**Manual changeover switch for distribution boards: one pole**

**Who needs it and why**
- Electricians wiring homes, farms and workshops with a second supply, such as a generator.
- They need a hand switch that puts a load on supply I or supply II, with off between.
- Two of these poles, side by side under one handle bar, make the saleable switch. The bar is a separate job.

**Electrical**
- 230 V, 50 Hz, 63 A; 4 kV impulse.
- 4.5 kA short circuit behind a 63 A breaker.
- The supplies may stand 460 V apart: keep 5.5 mm through air between them.
- At most 1.8 W lost per pole at 63 A, since boards are closed and crowded.

**Fit**
- EN 60715 rails, 35 x 7.5 and 35 x 15, lips 1 to 1.5 mm thick. Nothing over 5.5 mm behind the rail's face.
- Snaps on by hand, comes off with a screwdriver.
- DIN 43880: one 18 mm module; 45 mm nose for a 46 mm window, from 44 mm above the rail.
- At most 100 mm long along the cables and 75 mm from rail to lever tip.

**Cables**
- Three terminals, each for 25 mm² rigid or 16 mm² flexible, tightened from the front to 2.9 N m.

**Use**
- Indoors, IP20. About 3,000 changeovers in its life.
- At most 20 N at the lever per pole; survives a 40 N shove.

**Business**
- 100,000 poles a year; factory cost under €4 each.
- We are a mid-sized switchgear maker with machining, moulding, press, wire and assembly shops. Regular suppliers cast, extrude, forge, sinter, plate, heat-treat and make fasteners.

## Design

**What the brief comes down to**

- The terminals set the size. A 25 mm² stranded conductor measures up to 6.6 mm across, so each opening is 6.9 mm square.
- The terminals also set the largest force. At a friction of 0.2, an M4 screw turns 2.9 N m into about 3.8 kN (2.9 N m over an effective arm of 0.77 mm).
- A 4 kV impulse calls for about 3 mm through air at each open contact.

**1. Three big terminals in one module**

One side of the case must take two supplies. A clamp for this cable is 9.3 mm wide with 1.2 mm steel walls. Two abreast need 18.6 mm, and the case is 17.9 mm. I therefore set supply II near the rail and supply I above it, shifted toward the cover. The load has the other side to itself.

Supply II's screw then has to pass supply I's clamp on its way to the front. Its 3.55 mm shank runs beside that clamp, with a barrier between.

The barrier is a separate moulding. The case is moulded across its width, and supply II must be laid in before anything can cover it. The barrier steps over one clamp, under the other and between the screw heads. It is 0.55 mm thick at its thinnest, where supply II's shank passes.

**2. Breaking the current twice**

A single swinging blade would need a 6 mm gap to match two 3 mm gaps in series. With 1.2 mm of overtravel it moves 7.2 mm each way, and it needs a braid or a sliding joint for 63 A. A bridge that lands on two tips needs neither, and its carrier moves less than 5 mm each way.

There are two bridges back to back in one sliding carrier, with one spring between them. Raising the carrier closes I, lowering it closes II. Both bridges ride in the same carrier, so one supply opens before the other closes.

- The gaps at off are 3.3 mm for I and 3.0 mm for II, each twice in series.
- The carrier moves 4.6 mm up and 4.2 mm down. That leaves 1.3 and 1.2 mm of overtravel, which presses the tips and takes up their wear.
- The spring's rate is about 5.5 N/mm. It gives 10 N at first touch (1.8 mm squeezed) and 17 N closed (3.1 mm), shared by two tips.

The tips are silver-nickel rivets, and the fixed conductors and the bridges are copper. Brass strip would cost less for the bridges, but the check shows what it would cost in heat.

**3. From a finger to a straight stroke**

The toggle's crank is 7.5 mm long and drives the carrier through an 18 mm link of 1.8 mm wire. A crank pin in a cross slot would save the link, but the pin reaches 7.5 mm from the middle and the carrier's half width is 6.6 mm.

The crank nears dead centre at II, so the lever swings 40° that way and 32° toward I. Two posts under the toggle meet the nose's wall at the ends. A 40 N shove at 18 mm puts up to 90 N on a post at 8 mm.

**4. Three positions that hold**

Running the link over dead centre could hold one end but never off. A sprung plunger on a cam holds all three. At off its nib sits in a notch between two crests. Beyond the crests, sloping knees let the plunger drive the contacts home. The spring presses with about 30 N at off (8.6 mm at 3.5 N/mm). Nib, cam and tracks run in PTFE grease.

**5. Holding 3.8 kN in a small clamp**

Machining 300,000 clamps a year from bar does not suit a €4 pole. I fold the cage from 1.2 mm steel strip and lap the roof, so that the M4 thread has 2.4 mm of metal. The cage stands still round its copper tongue. The screw pushes a thin stirrup down on the cable, and the stirrup's back shuts the opening above it. One cage and one stirrup serve all three terminals; the screws differ in length.

The tongues are separate strips welded to the conductors. The clamps lie at other heights across the case than the contacts do, and separate tongues let one conductor serve both supplies.

**6. Gripping thick and thin rails**

A fixed hook takes one lip and a sliding latch the other, in a 35.7 mm recess. A taper in the hook and a wedge on the latch take up the difference between thin and thick lips. The latch's 45° ramp lets the switch snap on, and it draws back 3.2 mm by an eye outside the case.

**How the pieces are made at 100,000 a year**

- **Shell and cover, PA6-GF30 V0; barrier, PA6 V0:** injection moulded across the module. Ribs and pockets stand along the draw with 0.5° of draft, and cable openings split at the seam.
- **Toggle, PA6-GF30; carrier, PBT-GF30; plunger and latch, acetal:** injection moulded. PBT takes up little water, so the carrier stays free in its guides. Two side cores form its windows.
- **Conductors, tongues, bridges, cages, stirrups:** progressive dies. Each piece keeps one thickness, and its bends are round. Cages and stirrups are then case-hardened and zinc plated.
- **Screws:** cold headed, rolled, hardened and zinc plated.
- **Contact tips:** pressed, sintered and riveted in.
- **Link and springs:** wire former and coiler.
- **Bought:** six brass tubular rivets, 2 x 0.3 x 18 mm. Sleeves on the cover insulate them.

**Order of assembly**

1. Rivet the tips into bridges and conductors, and weld on the tongues.
2. Join each cage, screw and stirrup, and slip the clamp over its tongue.
3. Lay the load and supply II sets in the shell, then the barrier, then supply I.
4. Load both bridges and their spring into the carrier, and lay it in.
5. Add the greased plunger and its spring, held back by a fixture, then toggle and link.
6. Add the latch spring and latch, close the cover and set the rivets.

**Check against the brief**

- **Module, nose, shoulder:** met; 17.9 mm for an 18 mm module, 45 mm for a 46 mm window, 44 mm as asked.
- **Two poles under one bar:** to be tested with the bar; the lever has a slot and grooves for it, and the hub a bore for a pin that lines up the poles.
- **Length and height:** met; 90 mm with the latch's eye (93 mm with the latch drawn) of the 100 mm allowed, and 73 mm of 75 mm from rail to lever tip.
- **Rail:** depth met, 5.3 mm behind the face, or about 5.4 mm with the latch pressed down in its channel, against 5.5 mm. In that place the wedge comes only level with the back of a 1 mm lip, so it can't press on that lip: grip missed there. The wedge must be higher; its height is to be worked out and its grip there is to be tested. Fit met: the hook's taper leaves 35.45 mm for a thick-lipped rail, which is 35.3 mm at its widest. A 35.5 mm recess would be a few hundredths tight, so it is 0.2 mm wider on the latch's side, since moving the hook would draw a narrow rail off the wedge; the hold on the narrowest rail is to be tested. Snapping on takes an estimated 15 N, to be tested.
- **Cables:** met; 6.9 mm opening for 6.6 mm.
- **2.9 N m:** missed with oiled threads; dry, to be tested. The cage is at an estimated 0.8 of its limit load with dry threads. Oil on them would take it past the limit, so none is allowed. A ban won't keep oil away on a farm, and a cable that works loose heats up: the cage needs a stronger steel that bears 2.9 N m oiled. The grade is to be worked out and may be harder to fold. The screw must be checked too, as it then presses with about 6.6 kN (2.9 N m over 0.44 mm, at a friction of 0.1).
- **Between supplies:** met; 6.0 mm against 5.5 mm at the worst place, between the heads of fully undone screws. Creepage along the joints is still to be checked.
- **4 kV impulse:** to be tested.
- **Loss:** to be tested; about 1.7 W estimated against 1.8 W. A brass bridge alone would make 0.5 W (63² x 0.124 mΩ) and bring the total to about 2.1 W. The copper one makes 0.14 W (2.1 - 0.5 + 0.14 = 1.7 W). So close to the limit, the loss is to be measured warm at 63 A.
- **Lever force:** to be tested; an estimated 15 N to leave off and 13 N to leave I or II, greased, at the bare lever. A lever of 10.8 mm would take 25 N and 21 N, and one of 13.5 mm would only just come down to 20 N. The lever is therefore 18 mm long (25 N x 10.8 / 18 = 15 N), which leaves some force for a stiffer detent. Dry, it takes much more.
- **40 N shove:** to be tested with the 18 mm lever.
- **4.5 kA:** to be tested. The tips should stay shut to about 5 kA peak, roughly what the breaker lets through. There is no arc chute.
- **3,000 changeovers:** missed if the grease fails; greased, to be tested. The acetal nib bears an estimated 85 MPa on the crests. If the grease fails, the detent can stop short of its end. Tips that barely touch overheat at 63 A, so nib and cam must be reshaped to drive them home dry. The shape is to be worked out and will take more force at the lever, whose 18 mm must then be checked against 20 N.
- **IP20:** to be tested; cable mouths are 8.5 mm and driver holes 6.5 mm.
- **€4:** not costed. The folded cages, shared terminal parts, shared supply conductor and riveted case serve it; the copper bridges add to it, and a stronger cage steel will too.

The model that follows has neither the stronger cage steel nor the reshaped detent yet. I hold its release for both, and for the check of the screw, because a hot joint can start a fire. The higher wedge isn't in the model either, and release waits for it too.

design.py (build123d, millimetres) builds the pieces and their assembly, and ends with product, the parts list, where each made piece names the folder of its shop programs. Its other words: bodies: what moves as one, the first standing still; joins: how the copies of a body hold; joints: a tree, each at 0 in the pose drawn; holds_by: the pair that keeps a setting, or hand, or load; stops: copies that meet at the end of a range; loops: pins that close a linkage; followers: pushed along until they touch; springs: their two ends; order: each copy with the way it comes from, and how far; show: about six seconds of the product at work; stands: false if it is held, hung or bolted down; mounted: what a wall, door or bench holds; pushed: stays until it is moved on; part_of: the larger machine; yearly: how many are made in a year; spec: the ratings, loads, sizes and flows of such a product; tools: tool points with their payload. Part 1 of 2:

FILE: design.py
"""One pole of a 63 A I-0-II changeover switch for a 35 mm rail, lying on its side.

x runs along the cables, y from the rail's face to the lever, z along the rail.
The load terminal is on the right; on the left, supply I lies over the barrier and supply II under it.
"""
from math import atan2, cos, degrees, radians, sin, sqrt, tan

from build123d import *


# Case
DRAFT, PLAY = 0.5, 0.2
MODULE, FLOOR, WALL, RIB = 17.9, 1, 1.4, 1.2  # DIN 43880: one module
CEILING, MIDDLE, SEAM, FOOT_Z = MODULE - FLOOR, MODULE / 2, 10.4, 14
NOSE, NOSE_TOP, SHOULDER = 22.5, 58, 44  # DIN 43880: nose 45 wide, from 44 above the rail
RECESS, FOOT, LIP, LIP_SLOT, REACH = 17.75, 5, 1, 1.6, 16  # EN 60715 rails 35 x 7.5 and 35 x 15, lips 1 and 1.5
END, SIDE, CORNER_R, HEEL, HEEL_END, POST_X = 42.5, 41.9, 2.2, -4.9, -32, -19.3
END_WALL, SKIRT, SKIRT_Z, SKIRT_END = 2.1, 1, 6.5, 41.5  # the cover's skirt laps the end walls in a rebate
SKIN = 0.85  # of the cover where supply I's cage is let into it
PARTITION = 27
PARTITION_OUT = PARTITION + RIB
IN_END, IN_SIDE, BEYOND = END - 1.5, SIDE - 1.5, 70  # where ribs end in the wall, and cuts outside it
EAR, COLLAR_Z, LEAD_IN = 6.1, 5.3, 0.4
SOCKET_D, SLEEVE_D, PAD_D, PAD_Z = 6.5, 4.5, 7.4, 1.8
SOCKETS = {(-18.2, 51.7): 3.5, (18.2, 53.7): 3, (-24.4, 40): 7, (24.4, 40): 7, (-21.3, 8.3): 6, (27.3, -0.4): 7}  # place: height
SPARE_SOCKET, CORNER_POST, EJECTOR_PAD, SCALLOP = (-20, 24.5), (-20.2, 55.5), (-17.6, 10.4), (-11.5, 54.5)
DOWELS, DOWEL_D, SPIGOT_D, SPIGOT_Z, DOWEL_BORE = [(-18.1, 38.3), (19.3, 8.9)], 6.4, 4.9, 11.8, 3.1
UPPER_BOSS, LOWER_BOSS, SMALL_BOSS = (-14.1, 43.4), (-22.1, 24.3), (-14.3, 51)
RIVET_D, RIVET_WALL, RIVET_HEAD, RIVET_SINK = 2, 0.3, 3.2, 0.7  # DIN 7340

# Toggle and link
PIVOT, THROW_I, THROW_II = (0, 55), 32, 40  # the crank nears dead centre at II, so it swings further that way
HUB_D, HUB_BORE, DRUM_R, DRUM_IN = 4, 2.2, 5.4, 4.4
PLATE_R, PLATE_Z, PLATE_T, PLATE_END = 12.3, 12.8, 1.2, 9.5
HORN = Pos(-8.2, -6.9) * Rot(Z=33)
LEVER_W, LEVER_FROM, LEVER_TO, LEVER_LOW, LEVER_HIGH = 2.9, 6.4, 18, 1.8, 16
CRANK, CRANK_AT, EYE_X, EYE_D = 7.5, -35, -1, 4.6
LINK, LINK_D, LINK_Z, LINK_LEG, LINK_BEND = 18, 1.8, 15.8, 8.5, 1.8
PIN = (CRANK * cos(radians(CRANK_AT)), PIVOT[1] + CRANK * sin(radians(CRANK_AT)))
EYE = (EYE_X, PIN[1] - sqrt(LINK**2 - (PIN[0] - EYE_X) ** 2))
STOP_POSTS, STOP_REACH, STOP_D = [-THROW_I, 180 + THROW_II], 8, 3.4  # they meet the nose's wall at I and at II

# Detent: lengths are counted from the pivot, along the plunger. Nib, cam and tracks run in PTFE grease
DETENT_AT, DETENT_ASIDE = -55, 0.4
DETENT = Pos(*PIVOT) * Rot(Z=DETENT_AT) * Pos(Y=DETENT_ASIDE)
NIB_SLOPE, NIB_R, NIB_ASIDE, CAM_R = 30, 1, 1.3, 1
CREST_I, CREST_II = (9.8, -0.5), (9.3, 2.2)  # they flank 0, and the nib passes them with the contacts wide open
KNEE_I, KNEE_II = (9.3, -1.7), (8.3, 3.6)  # on these the wedge drives the contacts home
CAM = [(4.5, -2), KNEE_I, CREST_I, (8.5, NIB_ASIDE), CREST_II, KNEE_II, (4.5, 2)]
NIB = CREST_II[0] + sqrt((NIB_R + CAM_R) ** 2 - (CREST_II[1] - NIB_ASIDE) ** 2) - NIB_R / cos(radians(NIB_SLOPE))
DROP, LIFT = 3, 0.8  # of the plunger from its place at 0, with a reserve for wear
BARREL, BORE_FLOOR, FORK, SPRING_POST, TAIL = 13.3, 13, 20.2, 25.5, 28.4
BARREL_D, FORK_W, GROOVE, PLUNGER_H = 7.4, 7, 1.6, CEILING - FLOOR - 2 * PLAY
SPRING_POST_HALF, SPRING_POST_Z, TRACK_H = (FORK_W - PLAY) / 2 - RIB, 15.4, 2.7
TRACK = (PLATE_R - 0.8, FORK - DROP - 0.1, (GROOVE - PLAY) / 2)  # from, to, half width
DETENT_SPRING = dict(wire=0.75, outer=5.1, active_coils=11, free_length=21.1, fitted_length=SPRING_POST - BORE_FLOOR)

# Contacts
CONTACT_X, CONTACT_Z, GAP = 10.5, 10, 3
FIXED_TIP_D, MOVING_TIP_D, TIP_H, TIP_DOME = 3.6, 3.2, 0.5, 0.1
TIP_SHANK, TIP_TAIL_D, TIP_TAIL_H, TIP_HOLE = 1.9, 2.6, 0.4, 2
COPPER, COPPER_R, ARM_W, ARM_END, ARM_LEG = 1.5, 1.2, 7, 7.8, 5.4
LOW_ARM, HIGH_ARM, LEG_X = 4, 21.3, PARTITION - (PLAY + COPPER) / 2  # middles of the strips
LOW_BACK, LOW_FACE, HIGH_FACE, HIGH_BACK = (y + s * COPPER / 2 for y in (LOW_ARM, HIGH_ARM) for s in (-1, 1))
ARM_Z, ARM_TOP = CONTACT_Z - ARM_W / 2, CONTACT_Z + ARM_W / 2
PRONG_W, PRONG_H, NICK_W, NICK_H = 1.8, 1, 1.6, 0.6
NOTCH_W, NOTCH_H, APRON_W = 6, 2.8, 12.6
BRIDGE_T, BRIDGE_W, BRIDGE_L, BRIDGE_R, BRIDGE_END_R, BRIDGES_APART = 1.5, 7, 26, 1.2, 3, 6
HUMP_HALF, HUMP_H, HUMP_ANGLE = 3.8, 2, 41
PEG_D, PEG_H, LUG_W, LUG_H, LUG_WAY = 3, 0.6, 4, 1.2, 5.2  # the peg centres the spring, the lug guides the bridge
BRIDGES_Y = LOW_FACE + 2 * TIP_H + GAP + (BRIDGE_T + BRIDGES_APART) / 2
SEAT = (BRIDGES_APART + BRIDGE_T) / 2 + HUMP_H
CONTACT_SPRING = dict(wire=0.75, outer=5.6, active_coils=5, free_length=10.3, fitted_length=2 * (SEAT - BRIDGE_T))
CARRIER_HALF, CARRIER_TOP, CARRIER_END, CARRIER_Z, WEB_Z, WINDOW = 6.6, 31, 1.1, 14.6, 5.1, 9.6
GUIDE = CARRIER_HALF + PLAY

# Terminals: heights are counted from the underside of the cage
TERMINAL_X, LOW_CAGE, HIGH_CAGE = 34.5, 2.1, 19.4
HIDDEN_CAGE = -0.4
BAYS = {1: LOW_CAGE, -1: HIDDEN_CAGE}  # the shell's two cages, by side
OPENING, CLAMP_TRAVEL, FUNNEL, FUNNEL_L = 6.9, 6.6, 0.8, 1.2  # IEC 60228 conductors of 1 to 25 mm2, flexible to 16
CAGE_T, CAGE_R, CAGE_L, LAP_GAP, LAP_CORNER, LOCK_W, LOCK_GAP, LOCK_DEPTH = 1.2, 0.6, 8.4, 0.04, 1.2, 2.2, 0.3, 1.45
CAGE_W = OPENING + 2 * CAGE_T
CAGE_IN, CAGE_OUT = (TERMINAL_X + s * (CAGE_L + PLAY) / 2 for s in (-1, 1))  # ends of its pocket
LOW_Z, HIGH_Z = FLOOR + CAGE_W / 2, MODULE - SKIN - (PLAY + CAGE_W) / 2
SCREW_ASIDE, STIRRUP_ASIDE = 0.4, 0.25  # toward the root of the outer lap, which makes room for the barrier between the supplies
LOW_AXIS, HIGH_AXIS = LOW_Z - SCREW_ASIDE, HIGH_Z + SCREW_ASIDE
TONGUE_T, TONGUE_R, TONGUE_W, FLAG_W, FLAG_H = 1.2, 1, 6, 3.5, 2.8
TONGUE_BACK = TERMINAL_X - LEG_X - (COPPER + TONGUE_T) / 2
SILL = CAGE_T + TONGUE_T
LINTEL, HIGH_SILL = SILL + OPENING, HIGH_CAGE + SILL
LOAD_LEG, HIGH_LEG, HIDDEN_LEG = 6.9, HIGH_SILL - HIGH_ARM + ARM_LEG, LOW_ARM + ARM_LEG - HIDDEN_CAGE - CAGE_T  # of the tongues
STIRRUP_T, STIRRUP_R, STIRRUP_W, STIRRUP_FOOT, STIRRUP_FORK, STIRRUP_SLOT = 0.5, 0.4, 6.2, 3.6, 2.8, 3.55
STIRRUP_GUIDE = CAGE_OUT + STIRRUP_R + STIRRUP_T + PLAY
ROOF = LINTEL + STIRRUP_T
CAGE_H = ROOF + 2 * CAGE_T + LAP_GAP
STIRRUP_H = CAGE_H + CLAMP_TRAVEL - ROOF
FORK_TOP = ROOF + STIRRUP_H + STIRRUP_T
THREAD, PITCH, SHANK_D, NECK_D, NECK_L = 4, 0.7, 3.55, 3.2, 0.8
FLANGE_D, FLANGE_H, HEAD_D, HEAD_H = 6, 0.9, 5.2, 1.6
CROSS_L, CROSS_W, CROSS_DEPTH, CORE_TOP, CORE_FOOT = 4.3, 1, 2, 3, 1.8  # ISO 4757 recess Z2, with upright ends to its wings
DRIVER_D, SADDLE = 6.5, 2  # the way for a size 2 driver; a saddle closes each notch to that far from its axis
THREAD_L = STIRRUP_H - PLAY
SHORT_SCREW, LONG_SCREW = 9.7, 27.5
HIDDEN_SCREW = 29.8

# Barrier: a deck over supply II's cage, a dip under supply I's, a shelf between the screw heads
BARRIER_X, BARRIER_T, DECK_FROM, DECK_TOP = -PARTITION_OUT - PLAY, 0.8, WALL + PLAY, SEAM + FLOOR
DIP_FROM, DIP_TO, DIP_Z, DIP_TOP = HIGH_CAGE - RIB, HIGH_CAGE + CAGE_H + BARRIER_T, 6.9, HIGH_Z - CAGE_W / 2
SHELF_Z, SHELF_TOP = 8.4, 9.3
DECK_END, DECK_RAILS, DECK_POSTS = -END + END_WALL + PLAY, [(-39.4, -38.2), (-32, -30.8)], (16, 17.2)
CURTAIN_Y, CURTAIN_Z = (9.2, 23.5), 2.4  # hangs between supply I's tongue and supply II's clamp

# Rail latch: a ramp rides over the lip, a wedge then presses it on the floor of the recess
LATCH_T, LATCH_TRAVEL, LATCH_END, LATCH_HEAD, LATCH_TIP, LATCH_STEP = 2, 3.2, -47.5, -21, -14.8, 4.2
LATCH_RAMP, WEDGE_FROM, WEDGE_L, WEDGE_H = 3.5, -15.7, 1.2, 0.7
LATCH_Y, LATCH_SPRING_Z, LATCH_PEG = -LIP_SLOT - LATCH_T / 2, 2.6, (-31, -25)
CHANNEL = (LATCH_Y - LATCH_T / 2 - PLAY, LATCH_Y + LATCH_T / 2 + PLAY)
LATCH_SPRING = dict(wire=0.35, outer=2.2, active_coils=14, free_length=11.2, fitted_length=9.5)
ABUTMENT = LATCH_HEAD - LATCH_SPRING["fitted_length"]
POST_FACE = -RECESS - PLAY  # the recess is wider on the latch's side, for thick lips on the widest rail
POST = [(POST_X, 1), (POST_X, -FOOT), (POST_FACE - 0.6, -FOOT), (POST_FACE, 0.9 - FOOT), (POST_FACE, 1)]
LATCH_BAY = [(HEEL_END, 1), (HEEL_END, HEEL), (POST_X, HEEL), *POST[1:]]
HOOK = [(RECESS + 0.6, -LIP - 0.1), (RECESS - 0.05, -LIP - 0.1), (RECESS - 0.3, -LIP_SLOT), (REACH + LEAD_IN, -LIP_SLOT),
        (REACH, -LIP_SLOT - LEAD_IN), (REACH, -LIP_SLOT - 1), (RECESS + 0.6, HEEL)]  # its throat tapers from the thick lip to the thin

# Ribs: x from, x to, y from, y to, height of the free edge
CHEEK, CHEEK_Z, LOW_CHEEK, HIGH_CHEEK, PROP = (13.3, 14.5), 8, LOW_FACE + 1.1, HIGH_BACK + RIB, (20.6, 21.9)
FENCE, CRADLE, HEAD_GUIDE = (10.3, 15.8), (30.6, 31.8), (40, 41.2)
CAGE_STOP, CAGE_STOP_X = CAGE_H + PLAY / 2, TERMINAL_X - FLANGE_D / 2 - PLAY
KEY_W = 1.8
CAGE_KEYS = [(*x, SILL + 0.3, LINTEL - 0.1) for x in ((CAGE_IN - KEY_W, CAGE_IN), (CAGE_OUT, END - PLAY))]  # at the ends of a cage's wall; they take the screw's torque
BAY_RIBS = [  # round a cage, y from its underside
    (29, IN_END, -RIB, 0, SEAM),  # seat
    (CAGE_OUT, IN_END, -0.3, SILL, SEAM),  # sill
    (PARTITION, CAGE_IN, -RIB, CAGE_T - PLAY, SEAM),  # lug against turning
    (PARTITION + 1, CAGE_IN, ROOF, CAGE_STOP + RIB, SEAM),  # corner at the roof
    (PARTITION + 1, CAGE_STOP_X, CAGE_STOP, CAGE_STOP + RIB, SEAM),
    (TERMINAL_X + 2.2, TERMINAL_X + 2.2 + RIB, FORK_TOP, FORK_TOP + 3.5, CHEEK_Z),  # these two back the stirrup's fork when the screw is undone
    (CAGE_IN, TERMINAL_X + 3, FORK_TOP, FORK_TOP + 1.6, LOW_AXIS - THREAD / 2),
    *[(*key, FLOOR + CAGE_T) for key in CAGE_KEYS]]
SHELL_RIBS = [  # on both sides
    (GUIDE, GUIDE + RIB, 1, 32, 4.2),  # carrier guide
    (9.9, CHEEK[1], LOW_BACK - 0.4, 5.2, ARM_Z),  # seats and cheeks of the lower arm
    (*PROP, 1, 7.4, ARM_Z),
    *[(*x, 1, LOW_BACK, SEAM) for x in (PROP, CHEEK)],
    (*CHEEK, LOW_FACE, LOW_CHEEK, CHEEK_Z),
    (GUIDE, 9.3, 1, LOW_BACK, CHEEK_Z),
    (9.9, 25, HIGH_FACE - PLAY, HIGH_BACK + PLAY, ARM_Z),  # seat and cheeks of the upper arm
    (17, 24, HIGH_FACE - RIB, HIGH_FACE, CHEEK_Z),
    (GUIDE, 12, HIGH_BACK, HIGH_CHEEK, CHEEK_Z),
    (CHEEK[1], 17, HIGH_BACK, HIGH_CHEEK, CHEEK_Z),
    (22, PARTITION_OUT, HIGH_BACK, HIGH_CHEEK, SEAM),
    *[(GUIDE, ARM_END - 0.05, *y, CHEEK_Z) for y in ((1, LOW_FACE), (HIGH_FACE, HIGH_CHEEK))],  # keep the arms' ends off the carrier
    *[(PARTITION, PARTITION_OUT, *run) for run in ((*FENCE, SEAM), (15, 22.5, ARM_Z), (22, 30, 2.5))],
    *[(STIRRUP_GUIDE, IN_END, y, y + RIB, SEAM) for y in (12, 16.5)],
    (PARTITION + 1, TERMINAL_X - THREAD / 2, *CRADLE, DIP_Z),  # screw cradle
    (TERMINAL_X + THREAD / 2, IN_SIDE, *CRADLE, DIP_Z),
    (CAGE_IN, CAGE_OUT, *CRADLE, LOW_AXIS - THREAD / 2),
    (PARTITION + 1, TERMINAL_X - DRIVER_D / 2, *HEAD_GUIDE, SHELF_Z),
    (TERMINAL_X + DRIVER_D / 2, IN_SIDE, *HEAD_GUIDE, SHELF_Z)]
SINGLE_RIBS = [
    (-RIB / 2, RIB / 2, 1, 29, 2.5),  # under the carrier
    (RECESS, PROP[1], 0, WALL, FOOT_Z),  # in the right foot
    (33.6, 34.8, -3, -0.3, FOOT_Z),
    (33.6, 34.8, -1, LOW_CAGE - 1, CHEEK_Z),  # props the load cage's seat against the screwdriver
    (CAGE_OUT, IN_END, -RIB, 0, SEAM),
    (PARTITION, PARTITION_OUT, 15, HIGH_CHEEK, SEAM),  # round the load terminal
    (PARTITION + 1, 31.5, 19.8, 22, 4.5),
    (37.5, IN_END, 24, 25.1, 6),
    *[(*x, *CRADLE, 9) for x in ((PARTITION + 1, 30), (CAGE_OUT, IN_SIDE))],  # steps of the cradle
    (20.5, PARTITION + 1, 11, 12.2, 3.4),  # ties of the right dowel
    (22, 25.3, 8.3, 9.5, CHEEK_Z),
    (-PARTITION - 1, -20, 33, 34.2, SEAM),  # by the left dowel
    (-PARTITION_OUT, -PARTITION, HIDDEN_CAGE + ROOF, FENCE[1], SEAM),  # beside the barrier's curtain
    (-21, -14, 29.8, 32.6, FLOOR + 0.15)]  # pad of the mould's date insert
HEEL_RIBS = [
    (-35.2, -34, -4, CHANNEL[1] + 0.6, FOOT_Z),
    (-40.6, POST_X + 0.3, HEEL, CHANNEL[0] + 0.3, SEAM),  # walls of the latch's channel
    (-CAGE_IN, POST_X + 0.3, CHANNEL[1] - 0.3, PLAY, SEAM)]
COVER_RIBS = [  # on both sides
    *[(x, GUIDE + RIB, y, y + RIB, z) for y in (11, 17, 25.5) for x, z in ((5, CARRIER_Z + PLAY), (GUIDE, CARRIER_Z - 0.8))],  # guide the carrier
    *[(*x, y - 1.6, y + 1.6, ARM_TOP) for x in (CHEEK, (23, 24.2)) for y in (LOW_ARM - 0.6, HIGH_ARM)],  # hold the arms down
    (*CHEEK, HIGH_BACK + 0.05, HIGH_CHEEK + 1, CONTACT_Z),  # backs the upper arm
    *[(GUIDE + PLAY, 26, y, WALL + 1.05, z) for y, z in ((1, FOOT_Z), (WALL + 0.05, SEAM + PLAY))],  # a lip laps the seam between the lower arm and the rail
    (PARTITION, PARTITION_OUT, *FENCE, SEAM),
    (PARTITION, PARTITION_OUT, HIGH_CHEEK + PLAY, 36, SEAM)]
SKIRT_RUNS = [(1, LOW_CAGE + LINTEL, SKIRT_END), (-1, HIDDEN_CAGE + LINTEL, HIGH_SILL), (-1, HIGH_CAGE + LINTEL, SKIRT_END)]  # side, y from, y to


def drafted(sketch, start, end, widen=False):
    """The sketch extruded from one height to another, narrowing by the draft as it goes."""
    way, solids = Vector(0, 0, end - start), []
    for face in sketch.faces():
        prism = Solid.extrude(Pos(Z=start) * face, way)
        sides = [f for f in prism.faces() if abs(f.normal_at().Z) < 0.5]
        solids.append(prism.draft(sides, Plane((0, 0, start), z_dir=way), -DRAFT if widen else DRAFT))
    return solids


def rib(x0, x1, y0, y1, end, start=FLOOR):
    """A drafted block that stands on, or hangs from, the height start."""
    return drafted(Pos((x0 + x1) / 2, (y0 + y1) / 2) * Face.make_rect(abs(x1 - x0), abs(y1 - y0)), start, end)[0]


def rib_pairs(rows, start=FLOOR):
    return [rib(s * x0, s * x1, *rest, start) for x0, x1, *rest in rows for s in (-1, 1)]


def bay_ribs(rows, side, y, start=FLOOR):
    return [rib(side * x0, side * x1, y + y0, y + y1, end, start) for x0, x1, y0, y1, end in rows]


def cage_keys(side, y, end, start):
    return bay_ribs([(*key, end) for key in CAGE_KEYS], side, y, start)


def boss(at, d, end, start=FLOOR):
    return drafted(Pos(*at) * Face(Wire.make_circle(d / 2)), start, end)[0]


def pin(at, d, end, start):
    """A boss with a lead-in at its free end."""
    plain = boss(at, d, end, start)
    return plain.chamfer(LEAD_IN, None, plain.edges().filter_by_position(Axis.Z, end - 0.01, end + 0.01))


def cut(solids):
    add(solids, mode=Mode.SUBTRACT)


def mirrored(points):
    return [(-x, y) for x, y in points[::-1]]


def formed(points, thick, radius, width):
    """A strip bent along a centre line in XY, its width about z = 0."""
    with BuildPart() as strip:
        with BuildLine():
            path = FilletPolyline(*points, radius=radius + thick / 2)
        with BuildSketch(Plane(points[0], x_dir=(0, 0, 1), z_dir=Vector(points[1]) - Vector(points[0]))):
            Rectangle(width, thick)
        sweep(path=path)
    return strip.part


def case_outline(inset=0, at_ends=0):
    """The case in plan, drawn in by inset all round and by at_ends along the end walls."""
    end, side = END - at_ends + inset, SIDE - at_ends + inset
    flank = [(end, 0), (end, 29), (side, 30.5), (side, SHOULDER), (NOSE, SHOULDER)]
    nose = [(NOSE, NOSE_TOP), (3 - NOSE, NOSE_TOP), (-NOSE, NOSE_TOP - 2.5)]
    heel = [(1.5 - end, HEEL), (HEEL_END, HEEL), (HEEL_END, CHANNEL[1]), (HEEL_END + 2.6, CHANNEL[1]), (HEEL_END + 5.6, 0)]
    with BuildSketch() as outline:
        Polygon(*flank, *nose, *mirrored(flank), *heel, (RECESS, 0), (RECESS, -FOOT), (end - 1, -3), align=None)
        fillet([v for v in outline.vertices() if (abs(v.X), v.Y) in [(side, SHOULDER), (NOSE, NOSE_TOP)]], CORNER_R)
        if inset:
            offset(amount=-inset, kind=Kind.INTERSECTION)
    return outline.sketch


def case_wall(start, end):
    with BuildPart() as wall:
        add(drafted(case_outline(), start, end))
        cut(drafted(case_outline(WALL, END_WALL), start, end, widen=True))
    return wall.part


def rebates(play=0.05):
    """The room of the cover's skirt, outside the end walls."""
    with BuildSketch() as runs:
        for side, y0, y1 in SKIRT_RUNS:
            with Locations((side * END, (y0 + y1) / 2)):
                Rectangle(6, y1 - y0 + 4 * play)
        add(case_outline(0, SKIRT + play), mode=Mode.SUBTRACT)
    return drafted(runs.sketch, DECK_TOP + PLAY, SKIRT_Z - 2 * play)


def cable_notch(side, y, z):
    """The way for a cable through the end wall, open toward the seam."""
    way = 1 if SEAM > z else -1
    jamb = [(OPENING / 2, -3), (OPENING / 2, -FUNNEL_L), (OPENING / 2 + 2 * FUNNEL, FUNNEL_L)]
    with BuildSketch() as notch, Locations((side * END, y + SILL + OPENING / 2)):
        Polygon(*jamb, *mirrored(jamb), align=None, rotation=-90 * side)
    return drafted(notch.sketch, z - way * OPENING / 2, z + way * 9, widen=True)


def funnel(side, y, z):
    """The flared mouth of a cable entry."""
    with BuildPart() as mouth:
        with BuildSketch(Plane((side * END, y + SILL + OPENING / 2, z), x_dir=(0, 1, 0), z_dir=(-side, 0, 0))):
            Rectangle(OPENING + 2 * FUNNEL, OPENING + 2 * FUNNEL)
        extrude(amount=END_WALL - PLAY, taper=degrees(atan2(FUNNEL, FUNNEL_L)))
    return mouth.part


def driver_way(x, z, notch=False):
    """The way for a screwdriver through the shoulder; as a notch it is open toward the seam."""
    half = [(DRIVER_D / 2, 0), (DRIVER_D / 2 + 0.1, 6 if SEAM > z else -6)]
    with BuildPart() as way:
        with BuildSketch(Plane.XZ.offset(-SHOULDER - 1)), Locations((x, z)):
            Circle(DRIVER_D / 2)
            if notch:
                Polygon(*[*half, *mirrored(half)][::1 if SEAM > z else -1], align=None)
        extrude(amount=7)
    return way.part


def saddle(x, z, start, y=SHOULDER - WALL):
    """Closes a notch of the piece opposite to a round hole."""
    half = (DRIVER_D - PLAY) / 2
    return rib(x - half, x + half, y, SHOULDER, z + (SADDLE if start > z else -SADDLE), start)


def latch_windows():
    """Where the latch passes under the walls of the foot, the floor is open; the last is for the fin of its ramp."""
    return [rib(-END - 2, ABUTMENT - RIB, *CHANNEL, SEAM + 0.1, 0),
            rib(POST_X - 0.5, 1 - RECESS, CHANNEL[0], CHANNEL[1] + WEDGE_H, SEAM + 0.1, 0),
            rib(LATCH_TIP - LATCH_RAMP - LATCH_TRAVEL - 2 * PLAY, 1 - RECESS, -FOOT - 1, CHANNEL[0] + PLAY, LATCH_STEP + 2 * PLAY, 0)]


def plunger_guide(x0, x1, half, end, start):
    """A rib along the plunger's way, with a lead-in on both sides."""
    guide = rib(x0, x1, -half, half, end, start)
    return DETENT * guide.chamfer(LEAD_IN, None, guide.edges().filter_by(Axis.X).filter_by_position(Axis.Z, end - 0.01, end + 0.01))


def curtain(play=0):
    return rib(BARRIER_X - BARRIER_T - play, BARRIER_X + play, CURTAIN_Y[0] - play, CURTAIN_Y[1] + play, CURTAIN_Z - play, SEAM)


def make_shell():
    with BuildPart() as shell:
        # Wall: full height at the nose, lower at the foot, to the seam between them
        add(case_wall(FLOOR, MODULE))
        cut(rib(-BEYOND, BEYOND, -BEYOND, SHOULDER + 2 * PLAY, FOOT_Z, MODULE))
        for s, y in BAYS.items():
            cut(rib(0, s * BEYOND, y + SILL, SHOULDER + 2 * PLAY, SEAM, MODULE))
            cut([*cable_notch(s, y, LOW_Z), driver_way(s * TERMINAL_X, LOW_AXIS, notch=True)])
        cut([rib(-GUIDE, GUIDE, 1.1, 3, FLOOR, FOOT_Z), rib(-TERMINAL_X, 0.1 - CAGE_IN, HIDDEN_CAGE - 0.1, 3, FLOOR, FOOT_Z)])  # room for carrier and cage
        with BuildSketch(mode=Mode.PRIVATE) as lever_slot:
            lip = [(DRUM_R + 2 * PLAY, PIVOT[1]), (DRUM_R + 2 * PLAY, NOSE_TOP - WALL / 2), (9, NOSE_TOP + 0.4)]
            Polygon(*lip, *mirrored(lip), align=None)
        cut([*drafted(lever_slot.sketch, MODULE, COLLAR_Z), boss(SCALLOP, 5, 3, MODULE)])
        add(boss(CORNER_POST, 2.8, CEILING))
        cut(boss(CORNER_POST, 1, CEILING - 0.5, CEILING))

        # Floor, and the collar and bearing under the toggle
        with BuildSketch():
            add(case_outline())
            Polygon(*LATCH_BAY, align=None)
            with Locations(PIVOT):
                Circle(EAR)
        extrude(amount=FLOOR)
        add([boss(PIVOT, 2 * EAR, COLLAR_Z), boss(EJECTOR_PAD, 4.4, FLOOR + 0.3)])
        cut(boss(PIVOT, 2 * (EAR - WALL), FLOOR + RIB, COLLAR_Z))
        add(boss(PIVOT, HUB_D + 2 * WALL, COLLAR_Z))

        # Rivet sockets
        for at, top in {**SOCKETS, SPARE_SOCKET: 3.5}.items():
            add([boss(at, PAD_D, PAD_Z), boss(at, SOCKET_D, top)])
        cut(boss(SPARE_SOCKET, SLEEVE_D + 0.1, PAD_Z, SEAM))

        # Ribs, the bed for the barrier and the rebate for the cover
        add(rib_pairs(SHELL_RIBS))
        for bay in BAYS.items():
            add(bay_ribs(BAY_RIBS, *bay))
            cut(funnel(*bay, LOW_Z))
        for wall in rib_pairs([(PARTITION, PARTITION_OUT, 29, SHOULDER - 1, SEAM)]):
            add(wall.chamfer(1, None, [wall.edges().group_by(Axis.Z)[-1].sort_by(Axis.Y)[0]]))
        add([rib(*row) for row in SINGLE_RIBS])
        cut([rib(-BEYOND, BARRIER_X + 0.1, DIP_FROM - 0.1, y, z, SEAM) for y, z in ((DIP_TO + 0.1, DIP_Z), (BEYOND, SHELF_Z))])
        cut([curtain(PLAY / 2), *rebates()])

        # Dowels and hollow bosses
        for at in DOWELS:
            add([boss(at, DOWEL_D + 1.6, PAD_Z), boss(at, DOWEL_D, SEAM), boss(at, SPIGOT_D, SPIGOT_Z, SEAM)])
        add([boss(UPPER_BOSS, 4.2, SEAM), boss(UPPER_BOSS, 3.3, SPIGOT_Z, SEAM), boss(LOWER_BOSS, 3.8, SEAM), boss(SMALL_BOSS, 2.8, 4)])
        add([Pos(*DOWELS[0]) * Rot(Z=way) * rib(2, 5, -half, half, top) for way, half, top in ((52, 0.6, 8), (165, 1.9, 7))])  # webs
        cut([boss(at, DOWEL_BORE, PAD_Z, SPIGOT_Z) for at in DOWELS])
        cut([boss(UPPER_BOSS, 1.5, 3, SPIGOT_Z), boss(LOWER_BOSS, 2, 3, SEAM), boss(SMALL_BOSS, 1.1, 2, 4)])
        cut([boss(at, SLEEVE_D + 0.1, PAD_Z, SEAM) for at in SOCKETS])

        # Detent: the plunger's track, and the post that guides its fork and bears its spring
        add(plunger_guide(*TRACK, FLOOR + TRACK_H, FLOOR))
        add([DETENT * rib(x, TAIL + PLAY, -SPRING_POST_HALF, SPRING_POST_HALF, z) for x, z in ((SPRING_POST, SPRING_POST_Z), (SPRING_POST - 3, COLLAR_Z))])
        cut([DETENT * rib(*x, RIB - SPRING_POST_HALF, SPRING_POST_HALF - RIB, z, SPRING_POST_Z)
             for x, z in (((SPRING_POST + WALL, TAIL + 2), COLLAR_Z), ((FORK, SPRING_POST), FLOOR))])

        # DIN foot: fixed hook on the right, latch channel on the left
        with BuildSketch() as jaws:
            Polygon(*HOOK, align=None)
            Polygon(*POST, align=None)
        extrude(amount=FLOOR)
        post, hook = jaws.sketch.faces().sort_by(Axis.X)
        add(drafted(hook, FLOOR, SEAM) + drafted(post, FLOOR, FOOT_Z) + [rib(*row) for row in HEEL_RIBS])
        cut(latch_windows())
        cut([rib(x, POST_X - PLAY, *CHANNEL, z, SEAM) for x, z in ((ABUTMENT - 0.05, FLOOR), (HEEL_END, LATCH_STEP - PLAY))])
        cut(rib(LATCH_HEAD - PLAY, POST_X - PLAY, LATCH_Y, CHANNEL[1] + WEDGE_H, FLOOR, SEAM))

        with Locations(*[Pos(*at) * Rot(X=180) for at in SOCKETS]):
            CounterBoreHole((RIVET_D + PLAY) / 2, RIVET_HEAD / 2 + PLAY, RIVET_SINK)
        with Locations(PIVOT):
            Hole((HUB_D + PLAY) / 2)
    return shell.part


def make_cover():
    # Closes the pole and holds its pieces down
    collar_z = PLATE_Z + PLATE_T + PLAY
    with BuildPart() as cover:
        add(case_wall(CEILING, SEAM))
        cut(rib(-BEYOND, BEYOND, SHOULDER + 0.1, BEYOND, CEILING, SEAM))
        cut([rib(-s, s * BEYOND, -BEYOND, y + SILL + PLAY, FOOT_Z, SEAM) for s, y in BAYS.items()])
        cut(rib(-BEYOND, BARRIER_X, 0, HIGH_SILL + PLAY, DECK_TOP, SEAM))  # over the barrier
        add(case_wall(CEILING, SKIRT_Z) & Compound(rebates(play=0)))
        add(rib(-IN_SIDE, PLAY - CAGE_IN, HIGH_CAGE + FORK_TOP, SHOULDER - 1, SEAM, CEILING))  # backs supply I's fork when the screw is undone
        cut([*cable_notch(-1, HIGH_CAGE, HIGH_Z), driver_way(-TERMINAL_X, HIGH_AXIS, notch=True)])
        with BuildSketch(Plane.XY.offset(CEILING)):
            add(case_outline())
            with Locations((0, SHOULDER + PLAY)):
                Rectangle(BEYOND, BEYOND, align=(Align.CENTER, Align.MIN), mode=Mode.SUBTRACT)
            add(case_outline(WALL, END_WALL))
            Polygon(*LATCH_BAY, align=None)
            with Locations(PIVOT):
                Circle(DRUM_R + PLAY)
        extrude(amount=FLOOR)
        with BuildSketch(mode=Mode.PRIVATE) as collar, Locations(PIVOT):
            Circle(DRUM_R + PLAY)
            Circle(DRUM_IN, mode=Mode.SUBTRACT)
            Rectangle(BEYOND, BEYOND, align=(Align.CENTER, Align.MIN), mode=Mode.INTERSECT)
        with BuildSketch(mode=Mode.PRIVATE) as post:
            Polygon(*POST, align=None)
        add([*drafted(collar.sketch, CEILING, collar_z), boss(PIVOT, HUB_D + 2 * WALL, collar_z, CEILING), *drafted(post.sketch, CEILING, FOOT_Z)])
        add(rib_pairs(COVER_RIBS, CEILING))
        add(cage_keys(1, LOW_CAGE, LOW_Z + OPENING / 2, CEILING) + cage_keys(-1, HIGH_CAGE, HIGH_Z + OPENING / 2, CEILING))
        add([*[rib(CAGE_IN - 0.5, IN_END, y, y + RIB, SEAM, CEILING) for y in (5.2, 9.8)],  # on the load cage; they brace its keys
             rib(-CAGE_IN, -PARTITION - 0.5, HIGH_CHEEK + 0.5, HIGH_CAGE + CAGE_H, HIGH_Z + OPENING / 2, CEILING),  # ties supply I's inner key to the partition
             rib(TERMINAL_X - 1.8, TERMINAL_X + 1.8, *CRADLE, LOW_AXIS + THREAD / 2, CEILING), saddle(TERMINAL_X, LOW_AXIS, CEILING),  # over the load screw
             *[rib(*x, CHANNEL[0] + 0.3, CHANNEL[1] - 0.3, z, CEILING)
               for x, z in ((LATCH_PEG, SEAM - 1.7), ((HEEL_END + 0.3, POST_X - 0.3), SEAM + PLAY))],  # a peg on a web stops the latch both ways
             DETENT * rib(SPRING_POST + WALL + 0.1, TAIL + 1.5, -0.7, 0.7, SPRING_POST_Z - 2, CEILING),  # backs the spring post
             *[plunger_guide(*run, CEILING - TRACK_H, CEILING) for run in (TRACK, (SPRING_POST - 2, SPRING_POST - 0.5, SPRING_POST_HALF))]])
        cut([rib(-CAGE_OUT, -CAGE_IN, HIGH_CAGE, HIGH_CAGE + CAGE_STOP, MODULE - SKIN, CEILING), driver_way(TERMINAL_X, LOW_AXIS)])
        cut([funnel(-1, HIGH_CAGE, HIGH_Z), *[funnel(*bay, LOW_Z) for bay in BAYS.items()]])
        cut([rib(CAGE_OUT + 1, END - 1.1, 6, 10.1, SEAM + 1, MODULE), rib(1.1 - SIDE, -CAGE_OUT, 39.8, 42.4, SEAM + 1, MODULE)])  # cored from outside
        for at in DOWELS:
            add(boss(at, SPIGOT_D + 2 * RIB, SEAM, CEILING))
            cut(boss(at, SPIGOT_D + PLAY, CEILING, SEAM))
        for at in SOCKETS:  # sleeves insulate the rivets, and lead the cover on
            add([pin(at, SLEEVE_D, PAD_Z, CEILING), boss(at, SLEEVE_D + 1.1, MODULE - PAD_Z, CEILING)])
            cut([boss(at, RIVET_D + 0.4, PAD_Z, MODULE), boss(at, RIVET_HEAD + 2 * PLAY, MODULE - RIVET_SINK, MODULE)])
        with Locations(Pos(*PIVOT, collar_z) * Rot(X=180)):
            CounterSinkHole((HUB_D + PLAY) / 2, HUB_D / 2 + 0.7, counter_sink_angle=60)
    return cover.part


def make_barrier():
    bank, step = DIP_TOP + CAGE_T, HIGH_CAGE + CAGE_STOP  # supply I's cage lies between two banks, which take the screw's torque
    fork_y, fork_z = HIDDEN_CAGE + FORK_TOP, LOW_Z - STIRRUP_ASIDE + (STIRRUP_W + PLAY) / 2
    with BuildPart() as barrier:
        with BuildSketch(Plane.YZ.offset(BARRIER_X)):
            Polygon((DECK_FROM, SEAM), (DIP_FROM, SEAM), (DIP_FROM, DIP_Z), (DIP_TO, DIP_Z), (DIP_TO, SHELF_Z), (SHOULDER, SHELF_Z), (SHOULDER, SHELF_TOP),
                    (step, SHELF_TOP), (step, bank), (HIGH_CAGE, bank), (HIGH_CAGE, DECK_TOP), (DECK_FROM, DECK_TOP), align=None)
        extrude(amount=-BEYOND)
        with BuildSketch(Plane.YZ.offset(-CAGE_OUT)) as pocket:
            with Locations((HIGH_CAGE, DIP_TOP)):
                Rectangle(CAGE_STOP, CAGE_W, align=Align.MIN)
            fillet(pocket.vertices().sort_by_distance((0, 0))[0], CAGE_T + CAGE_R - 0.1)
        extrude(amount=CAGE_OUT - CAGE_IN, mode=Mode.SUBTRACT)
        add(rib(-BEYOND, -CAGE_OUT, DIP_FROM + PLAY, HIGH_SILL, DECK_TOP, bank))  # jamb of the cable entry
        with BuildSketch(Plane.XY.offset(SHELF_Z)):  # rim
            with Locations((BARRIER_X, HIGH_CAGE + LINTEL)):
                Rectangle(BEYOND, BEYOND, align=(Align.MAX, Align.MIN))
            add(case_outline(WALL, END_WALL), mode=Mode.SUBTRACT)
        extrude(amount=SEAM - SHELF_Z)
        with BuildSketch():
            add(case_outline())
            with Locations((DECK_END, HIDDEN_CAGE + SILL + 0.3)):
                Rectangle(BEYOND, BEYOND, align=Align.MAX, mode=Mode.SUBTRACT)
        extrude(amount=MODULE, mode=Mode.INTERSECT)
        add([rib(-38, -CAGE_IN - 0.3, HIDDEN_CAGE + 0.1, 2, DECK_TOP, SEAM), rib(BARRIER_X - 1, -26.5, 23.7, 28.6, DIP_TOP, DIP_Z)])  # keys
        add([rib(*x, *run, DECK_TOP) for x in DECK_RAILS for run in ((DECK_FROM, 13, DECK_TOP + 1), (12, HIGH_CAGE, CEILING))])
        add([rib(*x, *DECK_POSTS, CEILING, DECK_TOP) for x in ((DECK_END, -37), (-33, BARRIER_X))])
        add([rib(BARRIER_X - RIB, BARRIER_X, HIGH_CHEEK + PLAY, SHOULDER - WALL - PLAY, 12, bank),
             rib(DECK_END, -CAGE_IN - 1, HIGH_CAGE - 1, HIGH_CAGE, HIGH_Z, DECK_TOP),  # cage seat
             rib(-CAGE_IN, BARRIER_X - 0.6, DIP_TO - 2.6, step + RIB, 12, bank),
             rib(-CAGE_STOP_X, BARRIER_X - 0.6, step, step + RIB, 12, bank),
             curtain(), *cage_keys(-1, HIDDEN_CAGE, LOW_Z + OPENING / 2, SEAM),
             saddle(-TERMINAL_X, LOW_AXIS, SHELF_Z), saddle(-TERMINAL_X, HIGH_AXIS, SHELF_TOP, HIGH_CAGE + FORK_TOP)])
        cut([driver_way(-TERMINAL_X, z) for z in (LOW_AXIS, HIGH_AXIS)] + [funnel(-1, HIDDEN_CAGE, LOW_Z), funnel(-1, HIGH_CAGE, HIGH_Z), *rebates()])
        cut(rib(-36.8, -33.2, DECK_FROM, DECK_POSTS[1], DECK_TOP - PLAY, DECK_TOP))  # channel in the deck
        cut(rib(-CAGE_IN, -PARTITION, HIGH_CAGE + 0.1, HIGH_CHEEK, bank, SEAM))  # way for supply I's tongue

        # Room underneath for supply II's fork and shank
        with BuildSketch(Plane.YZ.offset(-STIRRUP_GUIDE)):
            Polygon((fork_y, DIP_Z), (fork_y, fork_z), (fork_y - 1, fork_z + 0.6), (fork_y - 1, DIP_Z), align=None)
        extrude(amount=STIRRUP_GUIDE - CAGE_STOP_X, mode=Mode.SUBTRACT)
        with Locations(Plane.XZ.offset(-DIP_TO) * Pos(-TERMINAL_X, LOW_AXIS)):
            Hole((SHANK_D + 0.15) / 2)
    return barrier.part


def on_stop(side, along):
    """A point of the flat that meets the inside of the nose at the end of the throw."""
    height = NOSE_TOP - WALL + tan(radians(DRAFT)) * (PLATE_Z - FLOOR) - PIVOT[1]
    return tuple(Vector(side * along, height).rotate(Axis.Z, -THROW_I if side > 0 else THROW_II))[:2]


def make_toggle():
    drum_z, top, centre = COLLAR_Z + PLAY, PLATE_Z + PLATE_T, (0, 0)
    with BuildPart() as toggle:
        with BuildSketch(Plane.XY.offset(PLATE_Z)) as plate:
            Polygon(centre, (-4.5, -2.8), on_stop(-1, 9.5), on_stop(-1, 14), (-PLATE_R, -PLATE_R - 1), (PLATE_END, -PLATE_R - 1),
                    on_stop(1, 10.5), on_stop(1, 6.5), (4, -2.4), align=None)
            Circle(PLATE_R, mode=Mode.INTERSECT)
            fillet(plate.vertices().filter_by(lambda v: abs(v.X) > PLATE_END - 0.3), 1.2)
            Circle(DRUM_IN, mode=Mode.SUBTRACT)
        extrude(amount=PLATE_T)
        with BuildSketch(mode=Mode.PRIVATE) as horn, Locations(HORN):
            RectangleRounded(4.4, 3.2, 1.2)
        extrude(Pos(Z=PLATE_Z) * horn.sketch, PLATE_T)
        add(drafted(horn.sketch, PLATE_Z, 7))

        # Drum with the detent's cam and the stop posts, cored between its spokes
        with BuildSketch(mode=Mode.PRIVATE) as cam:
            Polygon(*CAM, align=None, rotation=DETENT_AT)
            offset(amount=CAM_R)
            Circle(DRUM_R)
        add(drafted(cam.sketch, PLATE_Z, drum_z))
        add([Rot(Z=at) * boss((STOP_REACH, 0), STOP_D, FLOOR + PLAY, PLATE_Z) for at in STOP_POSTS])
        cut(Rot(Z=DETENT_AT) * boss((7.7, -0.4), 2.4, PLATE_Z, drum_z))
        with BuildSketch(mode=Mode.PRIVATE) as pockets:
            Circle(DRUM_IN)
            Circle(HUB_D / 2, mode=Mode.SUBTRACT)
            for first, apart, width in ((45, 90, 2.6), (-125, 70, 1)):
                with PolarLocations(3, 2, first, 2 * apart):
                    Rectangle(4, width, mode=Mode.SUBTRACT)
        cut(drafted(pockets.sketch, PLATE_Z, drum_z + 2.5))
        with Locations((0, 0, PLATE_Z)), PolarLocations(3.7, 2, 45, 180):
            Hole(0.55, 2.5)
        add([pin(centre, HUB_D, MODULE - PLAY, PLATE_Z), pin(centre, HUB_D, PLAY, drum_z)])
        cut([boss(centre, HUB_BORE, MIDDLE, z) for z in (0, MODULE)])  # for the pin that lines up the poles

        # Lever, with a slot and two grooves for the handle bar that joins the poles
        half, slot = LEVER_W / 2, (LEVER_TO - 3.3, LEVER_TO - 1)
        add([rib(-half, half, y, LEVER_TO, z, PLATE_Z) for y, z in ((5, drum_z), (LEVER_FROM, LEVER_LOW), (LEVER_FROM, LEVER_HIGH))])
        cut([rib(-0.55, 0.55, *slot, PLATE_Z - 1, LEVER_HIGH), *rib_pairs([(0.9, LEVER_W, *slot, 10.3)], LEVER_LOW)])

        cut([HORN * rib(-1.3, 1.3, -0.7, 0.7, 8.5, top), *[rib(*x, -6.4, -5.2, top - 0.4, top) for x in ((1.8, 3), (8.4, 11))]])
        cut([boss((-3.5, -6.8), 2.2, top - 0.15, top), rib(-3.4, 0.7, -10.6, -8.8, top - 0.15, top)])  # ejector mark and panel
        with Locations((PIN[0], PIN[1] - PIVOT[1], top)):
            CounterBoreHole((LINK_D + PLAY) / 2, 2.2, 0.3, top - LINK_Z + LINK_LEG + 2 * PLAY)
    return toggle.part


def make_link():
    with BuildPart() as link:
        with BuildLine(Plane.XZ):
            FilletPolyline((0, -LINK_LEG), (0, 0), (LINK, 0), (LINK, -LINK_LEG), radius=LINK_BEND)
        with BuildSketch(Plane.XY.offset(-LINK_LEG)):
            Circle(LINK_D / 2)
        sweep()
    return link.part


def carrier_windows(side):
    """The openings of one side wall: the bridges' window and a small one by the head."""
    with BuildPart() as windows:
        with BuildSketch(Plane.YZ.offset(side * (CARRIER_HALF - RIB - 0.1))):
            with Locations((BRIDGES_Y, CONTACT_Z)):
                Rectangle(WINDOW, BRIDGE_W + 2 * PLAY)
                Rectangle(LUG_WAY, CONTACT_Z - WEB_Z, align=(Align.CENTER, Align.MAX))  # lets the lugs in
            with Locations((CARRIER_TOP - 3.7, WEB_Z)):
                Rectangle(3, 6.3, align=(Align.CENTER, Align.MIN))
        extrude(amount=side * BEYOND)
    return windows.part


def make_carrier():
    inner, low, high, base = CARRIER_HALF - RIB, BRIDGES_Y - SEAT, BRIDGES_Y + SEAT, FLOOR + PLAY
    with BuildPart() as carrier:
        with BuildSketch(mode=Mode.PRIVATE) as outline:
            side = [(CARRIER_HALF, low - CARRIER_END), (CARRIER_HALF, CARRIER_TOP), (4, CARRIER_TOP), (3.5, CARRIER_TOP + 0.8)]
            Polygon(*side, *mirrored(side), align=None)
            with Locations((EYE[0], EYE[1] - 1.5)):
                SlotCenterToCenter(3, EYE_D, rotation=90)
        add(drafted(outline.sketch, WEB_Z, CARRIER_Z) + drafted(outline.sketch, WEB_Z, base))
        cut([rib(-inner, inner, low - 0.05, high + 0.05, WEB_Z, CARRIER_Z),  # spring chamber; its ends seat the bridges
             rib(-inner, inner, high + RIB, CARRIER_TOP - RIB, WEB_Z, CARRIER_Z),  # upper pocket
             rib(-3, 3, CARRIER_TOP - 3, CARRIER_TOP - 0.4, WEB_Z, CARRIER_Z),
             rib(-inner, inner, low, CARRIER_TOP - RIB, WEB_Z - RIB, base),  # underside
             *[rib(-half, half, y, BEYOND, 2.8, base) for half, y in ((0.9, 0), (4, CARRIER_TOP))]])  # clears the floor's rib
        add([rib(-0.5, 0.5, high + 1, y, z, WEB_Z) for y, z in ((23.5, 11), (27.5, 8))])
        add([boss((s * 3.2, high + 1.3), 2, CARRIER_Z, WEB_Z) for s in (-1, 1)])
        lug_guides = [(LUG_W / 2 + PLAY, LUG_W / 2 + WALL, BRIDGES_Y + s * LUG_WAY / 2, BRIDGES_Y + s * (SEAT + PLAY), WEB_Z + LUG_H) for s in (-1, 1)]
        add(rib_pairs(lug_guides, WEB_Z))
        cut([carrier_windows(s) for s in (-1, 1)])
        cut([boss(EYE, LINK_D + 0.3, base, CARRIER_Z), boss(EYE, 3, CARRIER_Z - 0.5, CARRIER_Z)])
    return carrier.part


def make_detent_plunger():
    """Its z runs from the pivot along the plunger, its x along the rail."""
    half, cheek, plate = PLUNGER_H / 2, FORK_W / 2, MIDDLE - PLATE_Z
    with BuildPart() as plunger:
        add([rib(-half, half, -cheek, cheek, TAIL, FORK), boss((0, 0), BARREL_D, TAIL, FORK)])
        cut([rib(-MODULE, MODULE, RIB - cheek, cheek - RIB, FORK + RIB, TAIL), *rib_pairs([(3.8, 5.2, -FORK_W, FORK_W, FORK + 2 * RIB)], TAIL)])
        add([rib(-half, half, s * GROOVE / 2, s * (GROOVE / 2 + RIB), BARREL, FORK) for s in (-1, 1)])  # fins astride the tracks
        chamfer(plunger.edges().group_by(Axis.Z)[0].filter_by(Axis.Y), RIB)
        cut(rib(plate - PLATE_T - 0.3, plate + 0.3, -cheek, cheek, BARREL + 1, BARREL))  # clears the toggle's plate at I
        with BuildSketch(Plane.YZ * Pos(NIB_ASIDE - DETENT_ASIDE, 0)) as wedge:
            flank = [(FORK_W, NIB + FORK_W * tan(radians(NIB_SLOPE))), (FORK_W, TAIL)]
            Polygon((0, NIB), *flank, *mirrored(flank), align=None)
            fillet(wedge.vertices().sort_by(Axis.Y)[0], NIB_R)
        add(extrude(amount=BARREL_D, both=True, mode=Mode.PRIVATE) & boss((0, 0), BARREL_D, NIB, FORK))
        cut(boss((0, 0), DETENT_SPRING["outer"] + 2 * PLAY, BORE_FLOOR, TAIL))
    return plunger.part


def make_rail_latch():
    # Catches the rail's second lip; a screwdriver in its eye pulls it back
    low, top, heel = FLOOR + PLAY, SEAM - 0.1, LATCH_TIP - LATCH_RAMP
    with BuildPart() as latch:
        with BuildSketch():
            Polygon((LATCH_END, LATCH_STEP), (LATCH_HEAD, LATCH_STEP), (LATCH_HEAD, low), (LATCH_TIP, low), (LATCH_TIP, top), (LATCH_END, top), align=None)
            with Locations((LATCH_END + 2.5, (LATCH_STEP + top) / 2)):
                RectangleRounded(2, 3.2, 0.4, mode=Mode.SUBTRACT)
            with Locations(((sum(LATCH_PEG) + LATCH_TRAVEL) / 2, top)):
                Rectangle(LATCH_PEG[1] - LATCH_PEG[0] + LATCH_TRAVEL - 0.1, 3.6, mode=Mode.SUBTRACT)
        extrude(amount=LATCH_T)
        chamfer(latch.edges().group_by(Axis.X)[-1].sort_by(Axis.Z)[-1], LATCH_T - PLAY)
        with BuildSketch(Plane.XZ.offset(-LATCH_STEP)):  # a fin carries the ramp on, past the edge of the recess
            Polygon((heel, PLAY), (LATCH_TIP, PLAY), (heel, PLAY + LATCH_RAMP), (heel - PLAY, LATCH_T), align=None)
        extrude(amount=LATCH_STEP - low)
        with BuildSketch(Plane.XZ.offset(-top)):
            Polygon((WEDGE_FROM, 0), (-RECESS, 0), (-RECESS, -WEDGE_H), (WEDGE_FROM - WEDGE_L, -WEDGE_H), align=None)
        extrude(amount=top - low)
    return latch.part


# Centre lines of the bent strips
RAMP = HUMP_HALF + HUMP_H / tan(radians(HUMP_ANGLE))
BRIDGE_LINE = [(-BRIDGE_L / 2, 0), (-RAMP, 0), (-HUMP_HALF, HUMP_H), (HUMP_HALF, HUMP_H), (RAMP, 0), (BRIDGE_L / 2, 0)]
ARM_LINE = [(ARM_END, 0), (LEG_X, 0), (LEG_X, ARM_LEG)]
COMMON_LINE = [(ARM_END, 0), (LEG_X, 0), (LEG_X, HIGH_ARM - LOW_ARM), (ARM_END, HIGH_ARM - LOW_ARM)]
CAGE_SIDE, STIRRUP_BACK = (CAGE_W - CAGE_T) / 2, CAGE_L / 2 + STIRRUP_R + STIRRUP_T / 2
CAGE_LINE = [(CAGE_T / 2 + CAGE_R - CAGE_SIDE, ROOF + CAGE_T / 2), (CAGE_SIDE, ROOF + CAGE_T / 2), (CAGE_SIDE, CAGE_T / 2),
             (-CAGE_SIDE, CAGE_T / 2), (-CAGE_SIDE, CAGE_H - CAGE_T / 2), (CAGE_W / 2, CAGE_H - CAGE_T / 2)]
STIRRUP_LINE = [(-STIRRUP_FOOT, -STIRRUP_T / 2), (STIRRUP_BACK, -STIRRUP_T / 2),
                (STIRRUP_BACK, STIRRUP_H + STIRRUP_T / 2), (-STIRRUP_FORK, STIRRUP_H + STIRRUP_T / 2)]


def make_contact_bridge():
    with BuildPart() as bridge:
        add(formed(BRIDGE_LINE, BRIDGE_T, BRIDGE_R, BRIDGE_W))
        fillet(bridge.edges().filter_by(Axis.Y).filter_by(lambda e: abs(e.center().X) > CONTACT_X), BRIDGE_END_R)
        with Locations((0, HUMP_H, -(BRIDGE_W + LUG_H) / 2)):
            Box(LUG_W, BRIDGE_T, LUG_H)
        for y, mode in ((HUMP_H - BRIDGE_T / 2, Mode.ADD), (HUMP_H + BRIDGE_T / 2, Mode.SUBTRACT)):  # half-sheared peg
            with BuildSketch(Plane.XZ.offset(-y)):
                Circle(PEG_D / 2)
            extrude(amount=PEG_H, mode=mode)
        with Locations(Plane.XZ), GridLocations(2 * CONTACT_X, 0, 2, 1):
            Hole(TIP_HOLE / 2)
    return bridge.part


def conductor(line):
    """A copper strip whose contact ends have two prongs, two nicks and the hole for the tip."""
    with BuildPart() as strip:
        add(formed(line, COPPER, COPPER_R, ARM_W))
        with Locations(*[p for p in line if p[0] == ARM_END]):
            Box(PRONG_W, COPPER, ARM_W + 2 * PRONG_H, align=(Align.MIN, Align.CENTER, Align.CENTER))
            with Locations(*[(PRONG_W + NICK_W / 2, 0, s * ARM_W / 2) for s in (-1, 1)]):
                Box(NICK_W, COPPER, 2 * NICK_H, mode=Mode.SUBTRACT)
        with Locations(Plane.XZ * Pos(CONTACT_X, 0)):
            Hole(TIP_HOLE / 2)
    return strip.part


def make_supply_conductor():
    return conductor(ARM_LINE)

def make_common_conductor():
    with BuildPart() as common:
        add(conductor(COMMON_LINE))
        with Locations((LEG_X, (HIGH_ARM - LOW_ARM) / 2, ARM_W / 2)):
            Box(COPPER, NOTCH_W, 2 * NOTCH_H, mode=Mode.SUBTRACT)
            with Locations((0, 0, -ARM_W)):
                Box(COPPER, APRON_W, 2 * NOTCH_H)  # keeps the section under the notch
    return common.part


def tongue_line(leg):
    return [(CAGE_L / 2, SILL - TONGUE_T / 2), (-TONGUE_BACK, SILL - TONGUE_T / 2), (-TONGUE_BACK, CAGE_T + leg)]


def tongue(side, leg):
    """Lies on the cage's floor; the flag on its leg is welded to the conductor."""
    with BuildPart() as strip:
        add(formed(tongue_line(leg), TONGUE_T, TONGUE_R, TONGUE_W))
        with Locations((*tongue_line(leg)[-1], side * (TONGUE_W + FLAG_H) / 2)):
            Box(TONGUE_T, FLAG_W, FLAG_H, align=(Align.CENTER, Align.MAX, Align.CENTER))
    return strip.part


def make_load_tongue():
    return tongue(1, LOAD_LEG)


def make_supply_tongue():
    return tongue(-1, HIGH_LEG)


def make_lower_supply_tongue():
    return tongue(-1, HIDDEN_LEG)
